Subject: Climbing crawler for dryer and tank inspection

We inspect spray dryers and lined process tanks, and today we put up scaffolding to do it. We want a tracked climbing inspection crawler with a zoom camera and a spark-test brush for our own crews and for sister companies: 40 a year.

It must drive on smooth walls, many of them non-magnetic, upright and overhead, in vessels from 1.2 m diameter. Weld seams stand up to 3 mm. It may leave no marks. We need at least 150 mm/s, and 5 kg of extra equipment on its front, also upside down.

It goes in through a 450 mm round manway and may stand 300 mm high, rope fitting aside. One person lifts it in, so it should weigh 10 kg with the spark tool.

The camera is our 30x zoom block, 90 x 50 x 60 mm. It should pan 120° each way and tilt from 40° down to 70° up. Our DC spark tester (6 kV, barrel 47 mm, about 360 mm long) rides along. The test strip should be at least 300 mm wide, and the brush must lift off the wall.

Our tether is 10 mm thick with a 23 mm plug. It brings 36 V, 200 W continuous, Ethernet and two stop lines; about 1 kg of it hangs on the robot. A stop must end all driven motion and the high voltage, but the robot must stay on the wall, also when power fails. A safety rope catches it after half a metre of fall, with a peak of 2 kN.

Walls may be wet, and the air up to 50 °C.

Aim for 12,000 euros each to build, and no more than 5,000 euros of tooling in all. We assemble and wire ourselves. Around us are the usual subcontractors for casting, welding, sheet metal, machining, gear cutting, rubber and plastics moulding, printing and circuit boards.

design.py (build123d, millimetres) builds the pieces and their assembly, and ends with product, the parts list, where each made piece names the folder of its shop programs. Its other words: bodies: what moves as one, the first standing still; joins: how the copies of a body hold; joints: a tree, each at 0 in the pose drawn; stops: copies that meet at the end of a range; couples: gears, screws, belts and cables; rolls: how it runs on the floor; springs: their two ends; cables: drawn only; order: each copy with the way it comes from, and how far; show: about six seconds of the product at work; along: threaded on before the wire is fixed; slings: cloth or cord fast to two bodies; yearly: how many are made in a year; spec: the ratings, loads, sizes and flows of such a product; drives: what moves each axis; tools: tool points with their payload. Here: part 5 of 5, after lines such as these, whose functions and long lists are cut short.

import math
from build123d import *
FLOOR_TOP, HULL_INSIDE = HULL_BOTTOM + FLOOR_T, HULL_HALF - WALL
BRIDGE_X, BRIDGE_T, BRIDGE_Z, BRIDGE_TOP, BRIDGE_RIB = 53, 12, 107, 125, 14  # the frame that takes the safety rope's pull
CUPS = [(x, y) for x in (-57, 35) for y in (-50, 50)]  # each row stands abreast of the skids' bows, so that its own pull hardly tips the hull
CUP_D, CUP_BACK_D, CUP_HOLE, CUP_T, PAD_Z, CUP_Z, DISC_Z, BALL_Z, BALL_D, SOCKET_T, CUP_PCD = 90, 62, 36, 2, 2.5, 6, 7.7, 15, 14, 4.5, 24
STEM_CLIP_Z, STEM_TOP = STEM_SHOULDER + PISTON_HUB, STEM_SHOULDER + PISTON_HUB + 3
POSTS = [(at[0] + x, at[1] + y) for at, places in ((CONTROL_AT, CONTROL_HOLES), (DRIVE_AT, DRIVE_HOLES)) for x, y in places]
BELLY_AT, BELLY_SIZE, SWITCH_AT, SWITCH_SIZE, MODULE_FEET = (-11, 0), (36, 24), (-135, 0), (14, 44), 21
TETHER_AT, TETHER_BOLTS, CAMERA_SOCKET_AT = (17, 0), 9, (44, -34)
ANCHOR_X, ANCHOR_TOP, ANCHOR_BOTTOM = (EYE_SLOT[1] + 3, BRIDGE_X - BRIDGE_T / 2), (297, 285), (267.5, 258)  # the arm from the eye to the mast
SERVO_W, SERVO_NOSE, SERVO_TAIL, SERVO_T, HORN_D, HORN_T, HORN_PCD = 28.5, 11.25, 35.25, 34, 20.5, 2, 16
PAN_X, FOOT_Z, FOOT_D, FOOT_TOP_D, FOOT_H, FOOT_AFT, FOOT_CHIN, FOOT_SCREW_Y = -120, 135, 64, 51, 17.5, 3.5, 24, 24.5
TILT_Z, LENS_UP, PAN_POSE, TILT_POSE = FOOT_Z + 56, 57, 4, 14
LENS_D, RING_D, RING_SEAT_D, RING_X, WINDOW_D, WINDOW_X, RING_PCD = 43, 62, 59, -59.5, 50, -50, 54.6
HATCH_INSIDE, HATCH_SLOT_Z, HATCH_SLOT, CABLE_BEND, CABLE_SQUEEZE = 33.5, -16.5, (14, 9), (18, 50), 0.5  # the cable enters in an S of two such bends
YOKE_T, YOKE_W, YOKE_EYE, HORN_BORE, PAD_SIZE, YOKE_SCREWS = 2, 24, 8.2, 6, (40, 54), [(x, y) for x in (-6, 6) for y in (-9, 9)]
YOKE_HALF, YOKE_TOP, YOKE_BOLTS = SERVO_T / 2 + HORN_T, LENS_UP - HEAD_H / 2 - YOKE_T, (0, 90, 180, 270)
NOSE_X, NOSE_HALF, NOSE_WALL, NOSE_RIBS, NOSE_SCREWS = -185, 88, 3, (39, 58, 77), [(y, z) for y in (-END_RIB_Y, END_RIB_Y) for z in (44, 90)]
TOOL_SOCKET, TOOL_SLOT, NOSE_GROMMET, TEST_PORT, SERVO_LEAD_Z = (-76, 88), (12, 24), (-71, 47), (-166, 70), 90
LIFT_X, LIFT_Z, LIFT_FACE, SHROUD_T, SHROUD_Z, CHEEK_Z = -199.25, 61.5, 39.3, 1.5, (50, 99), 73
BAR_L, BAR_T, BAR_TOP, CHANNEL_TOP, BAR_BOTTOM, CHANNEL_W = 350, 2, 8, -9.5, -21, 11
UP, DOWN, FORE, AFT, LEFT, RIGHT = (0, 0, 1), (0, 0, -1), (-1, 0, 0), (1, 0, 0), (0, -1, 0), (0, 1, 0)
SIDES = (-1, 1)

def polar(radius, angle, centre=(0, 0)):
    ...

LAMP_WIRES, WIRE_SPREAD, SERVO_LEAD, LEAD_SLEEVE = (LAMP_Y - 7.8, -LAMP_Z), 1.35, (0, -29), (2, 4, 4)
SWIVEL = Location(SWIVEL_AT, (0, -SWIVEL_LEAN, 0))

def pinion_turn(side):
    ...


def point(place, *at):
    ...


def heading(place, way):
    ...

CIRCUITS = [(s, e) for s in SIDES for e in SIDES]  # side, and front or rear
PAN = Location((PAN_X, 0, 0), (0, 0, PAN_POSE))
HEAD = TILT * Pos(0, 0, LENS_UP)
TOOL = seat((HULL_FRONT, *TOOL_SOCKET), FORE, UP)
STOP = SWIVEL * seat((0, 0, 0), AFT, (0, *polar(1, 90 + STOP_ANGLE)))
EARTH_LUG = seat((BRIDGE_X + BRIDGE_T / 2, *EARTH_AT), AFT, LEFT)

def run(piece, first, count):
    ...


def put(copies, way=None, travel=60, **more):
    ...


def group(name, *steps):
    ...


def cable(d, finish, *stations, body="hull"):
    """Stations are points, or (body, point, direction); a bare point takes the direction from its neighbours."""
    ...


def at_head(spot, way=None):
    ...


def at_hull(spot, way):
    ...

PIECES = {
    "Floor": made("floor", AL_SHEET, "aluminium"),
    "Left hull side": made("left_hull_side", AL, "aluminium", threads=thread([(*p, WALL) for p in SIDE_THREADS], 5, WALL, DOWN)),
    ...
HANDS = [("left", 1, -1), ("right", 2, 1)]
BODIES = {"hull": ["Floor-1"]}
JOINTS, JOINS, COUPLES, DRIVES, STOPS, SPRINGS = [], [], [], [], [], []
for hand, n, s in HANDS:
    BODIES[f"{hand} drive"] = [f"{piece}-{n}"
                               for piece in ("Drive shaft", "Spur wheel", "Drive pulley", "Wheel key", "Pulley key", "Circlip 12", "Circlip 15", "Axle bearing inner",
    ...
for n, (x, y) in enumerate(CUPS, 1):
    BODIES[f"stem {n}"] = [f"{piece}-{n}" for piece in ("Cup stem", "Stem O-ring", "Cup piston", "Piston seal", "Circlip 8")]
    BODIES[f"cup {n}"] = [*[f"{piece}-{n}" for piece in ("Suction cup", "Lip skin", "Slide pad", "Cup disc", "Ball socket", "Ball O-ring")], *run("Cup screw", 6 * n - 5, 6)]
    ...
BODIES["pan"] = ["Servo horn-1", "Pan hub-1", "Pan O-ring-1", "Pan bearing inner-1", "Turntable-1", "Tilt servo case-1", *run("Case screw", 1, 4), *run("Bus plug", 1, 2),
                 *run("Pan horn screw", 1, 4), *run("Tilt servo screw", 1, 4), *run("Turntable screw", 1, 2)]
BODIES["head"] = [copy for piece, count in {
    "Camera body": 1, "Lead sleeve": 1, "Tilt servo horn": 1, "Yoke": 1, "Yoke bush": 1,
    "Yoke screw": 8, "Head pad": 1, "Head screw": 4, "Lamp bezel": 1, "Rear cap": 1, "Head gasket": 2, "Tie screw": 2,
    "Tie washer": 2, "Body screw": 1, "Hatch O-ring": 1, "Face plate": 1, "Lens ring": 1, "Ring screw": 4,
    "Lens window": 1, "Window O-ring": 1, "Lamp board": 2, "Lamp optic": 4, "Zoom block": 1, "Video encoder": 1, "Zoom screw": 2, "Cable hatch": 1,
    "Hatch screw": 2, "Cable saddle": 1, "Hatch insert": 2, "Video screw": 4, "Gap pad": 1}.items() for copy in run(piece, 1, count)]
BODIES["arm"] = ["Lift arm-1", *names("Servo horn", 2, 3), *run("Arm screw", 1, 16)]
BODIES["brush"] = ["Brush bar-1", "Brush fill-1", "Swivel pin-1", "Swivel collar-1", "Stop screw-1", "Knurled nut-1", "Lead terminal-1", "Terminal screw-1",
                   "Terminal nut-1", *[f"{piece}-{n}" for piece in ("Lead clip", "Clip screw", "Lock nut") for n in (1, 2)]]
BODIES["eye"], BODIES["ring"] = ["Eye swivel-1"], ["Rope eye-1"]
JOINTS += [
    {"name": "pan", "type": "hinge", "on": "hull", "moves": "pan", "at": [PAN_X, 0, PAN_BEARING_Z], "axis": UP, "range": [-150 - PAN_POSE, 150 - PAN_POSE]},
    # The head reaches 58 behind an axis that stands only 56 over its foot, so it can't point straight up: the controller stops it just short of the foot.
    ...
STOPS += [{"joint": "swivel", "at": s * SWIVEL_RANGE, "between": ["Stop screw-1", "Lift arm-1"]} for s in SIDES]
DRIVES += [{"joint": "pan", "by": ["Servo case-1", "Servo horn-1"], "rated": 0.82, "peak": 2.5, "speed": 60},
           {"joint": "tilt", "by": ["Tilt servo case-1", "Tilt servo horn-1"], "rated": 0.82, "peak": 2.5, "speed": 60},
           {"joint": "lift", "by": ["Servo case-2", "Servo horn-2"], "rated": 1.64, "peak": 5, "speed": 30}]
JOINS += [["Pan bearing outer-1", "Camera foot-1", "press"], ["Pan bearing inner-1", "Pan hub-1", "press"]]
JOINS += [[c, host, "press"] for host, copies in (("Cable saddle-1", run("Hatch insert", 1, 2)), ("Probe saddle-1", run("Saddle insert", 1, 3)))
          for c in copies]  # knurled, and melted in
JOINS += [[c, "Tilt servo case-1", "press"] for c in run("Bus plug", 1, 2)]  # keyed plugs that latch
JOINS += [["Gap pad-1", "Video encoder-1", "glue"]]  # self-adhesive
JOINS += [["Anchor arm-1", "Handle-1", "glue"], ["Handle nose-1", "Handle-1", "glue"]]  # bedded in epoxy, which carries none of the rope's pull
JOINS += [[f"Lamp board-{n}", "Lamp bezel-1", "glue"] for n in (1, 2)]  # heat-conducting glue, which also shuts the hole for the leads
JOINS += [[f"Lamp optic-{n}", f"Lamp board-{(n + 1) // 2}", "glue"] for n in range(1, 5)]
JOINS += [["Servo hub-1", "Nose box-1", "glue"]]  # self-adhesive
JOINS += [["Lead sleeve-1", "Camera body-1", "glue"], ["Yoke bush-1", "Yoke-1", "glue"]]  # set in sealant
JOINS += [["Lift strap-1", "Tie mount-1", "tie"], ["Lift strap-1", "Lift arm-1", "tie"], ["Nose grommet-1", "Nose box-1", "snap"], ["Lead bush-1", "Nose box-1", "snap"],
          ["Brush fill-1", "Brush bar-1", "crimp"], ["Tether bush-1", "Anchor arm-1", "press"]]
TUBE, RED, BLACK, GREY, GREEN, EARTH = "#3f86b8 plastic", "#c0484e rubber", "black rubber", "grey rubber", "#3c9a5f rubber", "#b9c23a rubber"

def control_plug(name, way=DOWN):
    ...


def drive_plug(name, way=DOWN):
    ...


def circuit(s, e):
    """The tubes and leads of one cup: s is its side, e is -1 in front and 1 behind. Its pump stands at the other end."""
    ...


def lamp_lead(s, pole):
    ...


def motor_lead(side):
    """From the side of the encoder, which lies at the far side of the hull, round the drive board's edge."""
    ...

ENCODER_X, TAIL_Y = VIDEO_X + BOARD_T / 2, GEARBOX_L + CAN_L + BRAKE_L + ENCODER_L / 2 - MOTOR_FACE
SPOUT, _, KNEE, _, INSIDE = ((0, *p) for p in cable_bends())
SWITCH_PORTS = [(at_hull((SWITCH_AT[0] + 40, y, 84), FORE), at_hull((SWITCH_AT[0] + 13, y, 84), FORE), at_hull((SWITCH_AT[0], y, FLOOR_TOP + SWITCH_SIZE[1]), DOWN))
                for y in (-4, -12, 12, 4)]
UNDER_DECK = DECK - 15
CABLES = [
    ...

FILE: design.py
    cable(2.5, EARTH, at_hull((TETHER_AT[0] + 4, 4, UNDER_DECK), DOWN), at_hull((24, 18, 112), RIGHT), (21, 55, 112), (27, 78, 118), at_hull((BRIDGE_X, 74, 127), (1, -0.5, 0)),
          (90, 35, 129), (122, 0, 128), at_hull((140, -9, 122), (1, -0.2, -0.4)), drive_plug("return")),
    cable(3, GREEN, at_hull((TETHER_AT[0], 4, UNDER_DECK), DOWN), at_hull((5, 3, 113), FORE), (-8, 25, 117), (-12, 62, 120), (-30, 76, 120), (-48, 60, 120), (-56, 26, 117),
          (-72, 15, 100), *SWITCH_PORTS[2]),
    cable(3, GREEN, at_hull((CAMERA_SOCKET_AT[0], CAMERA_SOCKET_AT[1] - 2, UNDER_DECK + 2), DOWN), (34, -46, 114), (15, -68, 121), (-25, -76, 122), (-50, -58, 123),
          (-60, -26, 121), (-73, -14, 100), *SWITCH_PORTS[1]),
    cable(2.5, GREY, at_hull((CAMERA_SOCKET_AT[0] - 2, CAMERA_SOCKET_AT[1] + 2, UNDER_DECK + 2), DOWN), (30, -35, 115), (10, -52, 117), (-18, -60, 117), (-32, -46, 117),
          (-18, -33, 117), at_hull((0, -32, 116), AFT), control_plug("camera")),
    cable(2.5, GREY, at_hull((PAN_X + SERVO_TAIL, 0, 108), AFT), (-64, 2, 114), (-46, 22, 124), (-30, 36, 124), (-17, 20, 123), (-24, -4, 121), (-41, -12, 116),
          control_plug("pan")),
    # Within the hull
    cable(2, EARTH, at_hull(point(EARTH_LUG, 10, 0, 1.8), heading(EARTH_LUG, AFT)), (72, -45, 116), (110, -40, 117), (140, -23, 119), drive_plug("earth")),
    cable(2.5, GREY, drive_plug("stop", UP), (28, 53, 122), (5, 20, 119), control_plug("stop")),
    cable(3, GREEN, control_plug("Ethernet", UP), at_hull((0, -14, 116), FORE), (-30, -3, 112), (-58, 2, 107), *SWITCH_PORTS[3]),
    cable(3, GREEN, at_hull((BELLY_AT[0] - 8, BELLY_AT[1], FLOOR_TOP + BELLY_SIZE[1]), UP), at_hull((-48, -7, 82), FORE), *SWITCH_PORTS[0]),
    cable(4.5, GREY, drive_plug("control", UP), at_hull((25, 25, 122), FORE), control_plug("drive")),
    cable(3, GREY, control_plug("tool", UP), at_hull((-64, -34, 116), (-1, -0.8, 0)), at_hull((-112, -72, 98), (-1, -0.3, -0.5)), at_hull(point(TOOL, 0, 0, -11), FORE)),
    # Motors, with their brakes and encoders
    *[motor_lead(s) for s in SIDES],
    # Lift servos, and the inside of the camera
    *[cable(2, GREY, at_hull((-172, s * 6, 56), UP), at_hull((-172, s * 2, 82), UP), at_hull((NOSE_X + 2, -s * 1.5, SERVO_LEAD_Z), FORE),
            at_hull((-197, s * (LIFT_FACE - SERVO_T), 88), (-0.5, s, -0.4))) for s in SIDES],
    cable(4, GREEN, at_head((30, INSIDE[1], INSIDE[2] + CABLE_BEND[0]), AFT), at_head((ENCODER_X - 7, -31, 7), (1, 0.5, 0)),
          at_head((ENCODER_X, -22, 8), (0.2, 1, 0))),  # the camera cable's bare cores
    *[lamp_lead(s, pole) for s in SIDES for pole in SIDES],
    # The tilt servo's lead enters its hollow idler along the tilt axis, so that it only twists.
    cable(2, BLACK, at_head((ENCODER_X, -20, -16), LEFT), at_head((ENCODER_X - 8, -28, -17), FORE), at_head((14, SERVO_LEAD[1], -23.5), FORE),
          at_head((7, SERVO_LEAD[1], -23.5), FORE), at_head((*SERVO_LEAD, -30.5), DOWN),
          at_head((*SERVO_LEAD, 8 - LENS_UP), DOWN), at_head((0, -YOKE_HALF - YOKE_T, -LENS_UP), RIGHT), ("pan", point(PAN, 0, 7.5 - YOKE_HALF, TILT_Z), heading(PAN, RIGHT))),
    *[line for s, e in CIRCUITS for line in circuit(s, e)],
]


def side_steps(hand, n, s):
    out, inward, side = (0, s, 0), (0, -s, 0), f"{hand.title()} hull side-1"
    x, z = polar(-1, pinion_turn(s))
    return [
        group(f"{hand} gearmotor", put([f"{piece}-{n}" for piece in ("Gearbox", "Motor", "Brake", "Encoder", "Gearbox shaft")]), put(f"Pinion-{n}", out, 25),
              put(f"Pinion screw-{n}", (x, 0, z), 10),
              put(f"Motor mount-{n}", out, 30), put(run("Motor screw", 4 * n - 3, 4), out, 30)),
        group(f"{hand} seal", put(f"Seal cap-{n}"), put(f"Shaft seal-{n}", out, 12)),
        group(f"{hand} side", put(side), put([*run("Hull grommet", 2 * n - 1, 2), f"Lead grommet-{n}"], out, 10),
              put([f"Pinion bearing inner-{n}", f"Pinion bearing outer-{n}"], inward, 15),
              put([f"Axle bearing inner-{n}", f"Axle bearing outer-{n}"], out, 15), put(f"@{hand} seal", out, 15),
              put(run("Seal cap screw", 3 * n - 2, 3), out, 20), put(f"Drive shaft-{n}", out, 40), put(f"Wheel key-{n}", path=[[3, 0, 0], [0, -20 * s, 0]]),
              put(f"Spur wheel-{n}", inward, 25), put(f"Circlip 12-{n}", inward, 10),
              put(f"@{hand} gearmotor", inward, 30), put(run("Mount screw", 3 * n - 2, 3), out, 20), put(run("Spacer", 5 * n - 4, 5), out, 15),
              put(f"Valve block-{n}", out, 20), put(run("Block screw", 2 * n - 1, 2), out, 30), put(run("Vent valve", 2 * n - 1, 2), out, 10),
              put(run("Vacuum sensor", 2 * n - 1, 2), out, 10),
              put(run("Cup line fitting", 2 * n - 1, 2), inward, 20), put(f"Filter line fitting-{2 * n - 1}", FORE, 6), put(f"Filter line fitting-{2 * n}", AFT, 6))]


def track_steps(hand, n, s):
    out, inward = (0, s, 0), (0, -s, 0)
    return [
        group(f"{hand} frame", put(f"Track frame-{n}"), put(run("Filter clip", 2 * n - 1, 2), out, 30), put(run("Filter screw", 2 * n - 1, 2), DOWN, 15),
              put(f"Slide rail-{n}", UP, 10), put(run("Rail screw", 4 * n - 3, 4), UP, 15), put(run("Leaf skid", 2 * n - 1, 2), DOWN, 15),
              put(run("Skid screw", 6 * n - 5, 6), DOWN, 15)),
        group(f"{hand} idler", put(f"Idler pulley-{n}"),
              *[put([f"Idler bearing inner-{k}", f"Idler bearing outer-{k}"], way, 20) for k, way in ((n, inward), (n + 2, out))],
              put(f"Idler axle-{n}", inward), put(f"Circlip 15-{n + 2}", out, 15)),
        group(f"{hand} plate", put(f"{hand.title()} side plate-1"), put([f"Tip bearing inner-{n}", f"Tip bearing outer-{n}"], inward, 10),
              put(f"Window pane-{n}", inward, 10)),
        # The belt is laid round frame and loose pulleys on the bench, and all slide on together. The eccentric is turned and locked before the side plate goes on.
        group(f"{hand} track", put(f"@{hand} frame"), put([f"Belt-{n}", f"Tread-{n}"], in_place="wound"), put(f"Drive pulley-{n}", out), put(f"@{hand} idler", out)),
        put(f"Pulley key-{n}", AFT, 10), put(f"@{hand} track", out, 65), put(f"Circlip 15-{n}", out, 15), put(f"Tension screw-{n}", out, 70),
        *[put([f"Filter body-{k}", f"Filter bowl-{k}"], out, 30) for k in (2 * n - 1, 2 * n)],
        put(f"@{hand} plate", out, 20), put(run("Side plate screw", 4 * n - 3, 4), out, 20)]


def cup_steps(n):
    return [
        group(f"lip {n}", put(f"Suction cup-{n}"), put(f"Lip skin-{n}", DOWN, 5)),
        group(f"cup {n}", put(f"Cup disc-{n}"), put(f"Ball O-ring-{n}", UP, 10), put(f"Cup stem-{n}", UP, 15), put(f"Ball socket-{n}", UP, 70),
              put(run("Cup screw", 6 * n - 2, 3), UP, 70), put(f"@lip {n}", DOWN, 15), put(f"Slide pad-{n}", DOWN, 15),
              put(run("Cup screw", 6 * n - 5, 3), DOWN, 25)),
        group(f"piston {n}", put(f"Cup piston-{n}"), put(f"Piston seal-{n}", DOWN, 10)),
        put(f"Stem guide-{n}", UP, 10), put(f"@cup {n}", DOWN, 70), put(f"Stem O-ring-{n}", UP, 10), put(f"@piston {n}", UP, 25), put(f"Circlip 8-{n}", UP, 10),
        put(f"Cup spring-{n}", UP, 20), put(f"Cup cylinder-{n}", UP, 65), put(run("Foot screw", 3 * n - 2, 3), UP, 15), put(f"Cup elbow-{n}", UP, 10)]


HEAD_FORE, HEAD_AFT, HEAD_UP, HEAD_DOWN, HEAD_LEFT, HEAD_RIGHT = (heading(HEAD, way) for way in (FORE, AFT, UP, DOWN, LEFT, RIGHT))
BAR_FORE, BAR_AFT = heading(SWIVEL, FORE), heading(SWIVEL, AFT)
ANCHOR_WAY = tuple(Vector(ANCHOR_X[0] - ANCHOR_X[1], 0, ANCHOR_BOTTOM[0] - ANCHOR_BOTTOM[1]).normalized())
ORDER = [
    put("Floor-1"), put(run("Board post", 1, len(POSTS)), UP, 10), put(run("Floor screw", 15, len(POSTS)), DOWN, 15), *[step for n in range(1, 5) for step in cup_steps(n)],
    put(run("Vacuum pump", 1, 4), UP, 10), put(["Belly camera-1", "Ethernet switch-1"], UP, 10), put(run("Foot screw", 13, 12), UP, 15),
    *[put([f"Angled check valve-{n}", f"Check valve-{n}"], (0, s, 0), 10) for _, n, s in HANDS],
    *[step for hand, n, s in HANDS for step in [*side_steps(hand, n, s), put(f"@{hand} side", (0, s, 0), 180)]], put(run("Floor screw", 1, 10), DOWN, 15),
    put("Rear wall-1", AFT, 20),
    group("lift", put("Nose box-1"), put(["Nose grommet-1", "Lead bush-1"], FORE, 10), put("Test port screw-1", LEFT, 10),
          *[put([f"Servo case-{n}", f"Servo horn-{n}"], FORE, 20) for n in (2, 3)], put(run("Lift servo screw", 1, 8), AFT, 35),
          put("Servo hub-1", AFT, 35), put("Servo shroud-1", FORE, 35), put(run("Shroud screw", 1, 8), FORE, 10)),
    group("nose", put("Front wall-1"), put("Tool socket-1", FORE, 20), put("Nose roof-1", FORE, 40), put("@lift", FORE, 80), put(run("Nose screw", 1, 4), AFT, 25),
          put(run("Tie mount", 1, 2), UP, 10), put(run("Tie mount screw", 1, 2), UP, 15)),
    put("@nose", FORE, 20), put(run("Corner screw", 1, 4), LEFT, 15), put(run("Corner screw", 5, 4), RIGHT, 15), put(run("Floor screw", 11, 4), DOWN, 15),
    put(["Control board-1", "Drive board-1"], UP, 20), put(run("Board screw", 1, len(POSTS + CUPS)), UP, 15),
    group("bridge", put("Handle bridge-1"), put("Earth lug-1", AFT, 10), put("Earth screw-1", AFT, 15)),
    put("@bridge", UP, 75), put(run("Bridge screw", 1, 2), LEFT, 20), put(run("Bridge screw", 3, 2), RIGHT, 20),
    *[step for hand, n, s in HANDS for step in track_steps(hand, n, s)],
    group("handle", put("Handle-1"), put("Anchor arm-1", ANCHOR_WAY, 70), put("Handle nose-1", ANCHOR_WAY, 10), put(["Eye bush-1", "Eye swivel-1", "Rope eye-1"], UP, 30),
          put("Eye screw-1", FORE, 30), put("Tether bush-1", DOWN, 60)),
    group("pan hub", put("Pan hub-1"), put("Pan O-ring-1", UP, 10)),
    # The hub is pressed in on the bench, its O-ring wetted with silicone grease, while a tube through the foot's bore backs the inner ring.
    group("foot", put("Camera foot-1"), put(["Pan bearing inner-1", "Pan bearing outer-1"], UP, 20), put("@pan hub", UP, 30)),
    group("cover", put("Cover-1"), put("Tether socket-1", UP, 25), put("Backing strip-1", DOWN, 40), put(run("Deck screw", 1, 4), UP, 20),
          put("Camera socket-1", UP, 20), put("Camera socket nut-1", DOWN, 40), put("Probe gland-1", RIGHT, 15),
          put(["Servo case-1", "Servo horn-1"], DOWN, 40), put(run("Pan servo screw", 1, 4), UP, 15), put("Foot O-ring-1", UP, 15),
          put("@foot", UP, 15), put(run("Camera foot screw", 1, 2), DOWN, 45), put(run("Pan horn screw", 1, 4), UP, 30)),
    put("Cover gasket-1", UP, 20), put("@cover", UP, 185), put(run("Short cover screw", 1, 2), UP, 40), put(run("Long cover screw", 1, 4), UP, 50),
    put("Mast gasket-1", UP, 150), put("@handle", UP, 155), put(run("Anchor screw", 1, 2), AFT, 70), put("Heel washer-1", UP, 25), put("Heel bolt-1", UP, 100),
    group("tilt servo", put("Turntable-1"), put(["Tilt servo case-1", "Tilt servo horn-1", *run("Case screw", 1, 4)], UP, 10), put(run("Tilt servo screw", 1, 4), DOWN, 15),
          put("Bus plug-1", heading(PAN, FORE), 10), put("Bus plug-2", heading(PAN, AFT), 10)),
    put("@tilt servo", UP, 10), put(run("Turntable screw", 1, 2), UP, 60),
    group("bezel", put("Lamp bezel-1"), put(run("Lamp board", 1, 2), HEAD_FORE, 20), put(run("Lamp optic", 1, 4), HEAD_FORE, 20), put("Face plate-1", HEAD_FORE, 10),
          put("Window O-ring-1", HEAD_FORE, 15),
          put("Lens window-1", HEAD_FORE, 15), put("Lens ring-1", HEAD_FORE, 15), put(run("Ring screw", 1, 4), HEAD_AFT, 35)),
    group("saddle", put("Cable saddle-1"), put(run("Hatch insert", 1, 2), HEAD_LEFT, 10)),
    # The camera cable is threaded through the hatch and set in sealant; the saddle clamps it before the zoom block goes in.
    group("head", put("Camera body-1"), put("Lead sleeve-1", HEAD_DOWN, 15), put(["Hatch O-ring-1", "Body screw-1"], HEAD_LEFT, 15), put("Cable hatch-1", HEAD_LEFT, 15),
          put("@saddle", HEAD_AFT, 45), put(run("Hatch screw", 1, 2), HEAD_LEFT, 20),
          put("Zoom block-1", HEAD_AFT, 90), put(run("Zoom screw", 1, 2), HEAD_DOWN, 15), put("Video encoder-1", HEAD_AFT, 10),
          put(run("Video screw", 1, 4), HEAD_AFT, 15), put("Gap pad-1", HEAD_AFT, 10),
          put("Head gasket-1", HEAD_FORE, 30), put("@bezel", HEAD_FORE, 30), put("Head gasket-2", HEAD_AFT, 35), put("Rear cap-1", HEAD_AFT, 35),
          put(run("Tie washer", 1, 2), HEAD_AFT, 35), put(run("Tie screw", 1, 2), HEAD_AFT, 105),
          put("Head pad-1", HEAD_DOWN, 10), put("Yoke-1", HEAD_DOWN, 10), put(run("Head screw", 1, 4), HEAD_DOWN, 45)),
    put("@head", HEAD_UP, 35), put(run("Yoke screw", 1, 4), HEAD_LEFT, 10), put(run("Yoke screw", 5, 4), HEAD_RIGHT, 10), put("Yoke bush-1", HEAD_LEFT, 10),
    put(["Camera plug ring-1", "Camera plug body-1"], UP, 12), put(run("Clamp sleeve", 1, 2), UP, 10), put("Cable clamp-1", UP, 10),
    put(run("Thumb screw", 1, 2), UP, 20),
    put("Lift arm-1", FORE, 45), put(run("Arm screw", 1, 8), LEFT, 10), put(run("Arm screw", 9, 8), RIGHT, 10), put("Lift strap-1", in_place="tied"),
    put(["Tool plug ring-1", "Tool plug body-1"], FORE, 12),
    put("Swivel pin-1", BAR_AFT, 62), put("Swivel collar-1", BAR_FORE, 45), put("Stop screw-1", heading(STOP, AFT), 15),
    group("brush", put("Brush bar-1"), put("Brush fill-1", LEFT, BAR_L + 5), put([*run("Lead clip", 1, 2), "Lead terminal-1"], BAR_AFT, 10),
          put([*run("Clip screw", 1, 2), "Terminal screw-1"], BAR_AFT, 15), put([*run("Lock nut", 1, 2), "Terminal nut-1"], BAR_FORE, 15)),
    put("@brush", BAR_FORE, 30), put("Knurled nut-1", BAR_FORE, 25),
    group("holder", put("Probe saddle-1"), put(run("Saddle insert", 1, 3), FORE, 12), put(["Probe body-1", "Probe grip-1"], FORE, 240), put("Probe collar-1", FORE, 200),
          put(run("Collar screw", 1, 3), FORE, 30),
          put("Probe rail-1", DOWN, 60), put(run("Lock nut", 3, 2), FORE, 20), put(run("Lock nut", 5, 2), AFT, 20), put(run("Saddle bolt", 1, 4), DOWN, 20)),
    put("@holder", RIGHT, 30), put(run("Probe rail screw", 1, 2), RIGHT, 15), put("Lip screw-1", UP, 15)]

product = {
    "name": "Tracked vacuum crawler with spark-test brush",
    "yearly": 40,
    "pieces": PIECES, "bodies": BODIES, "joins": JOINS, "joints": JOINTS, "stops": STOPS, "couples": COUPLES, "springs": SPRINGS, "drives": DRIVES,
    "slings": [["Lift strap-1", "hull", "arm"]],
    "tools": [{"on": "Nose box-1", "at": [NOSE_X, 0, LIFT_Z], "payload_kg": 5}, {"on": "Brush bar-1", "at": point(SWIVEL, 0, 0, BAR_BOTTOM), "payload_kg": 0},
              {"on": "Lens ring-1", "at": point(HEAD, RING_X, 0, 0), "payload_kg": 0}],
    "rolls": {"along": FORE, "wheels": [["left track", "Drive pulley-1"], ["right track", "Drive pulley-2"]], "driven_by": "left track"},
    "cables": CABLES, "order": ORDER,
    "show": [{"move": {"lift": 35, "tilt": -45}, "seconds": 1}, {"move": {"pan": 80, "left track": 180, "right track": 180}, "seconds": 1.2},
             {"move": {"pan": -80, "tilt": 30}, "seconds": 1.4},
             {"move": {"pan": 0, "tilt": -50, "lift": 0}, "seconds": 1}, {"move": {"left track": 540, "right track": 540}, "seconds": 2, "steady": True}],
    "spec": {"grams": 10000, "size": [None, None, 300], "volts": 36, "watts": 200,
             # The 0.6 bar are below ambient. From each cylinder the air goes on by tubes, valve block, filter and check valve to its pump, and out through the floor
             "flows": [{"of": "air", "bar": 0.6, "in": [x, y, PAD_Z + 1], "out": [x, y, STEM_TOP - 6], "bore": 4} for x, y in CUPS]},
}
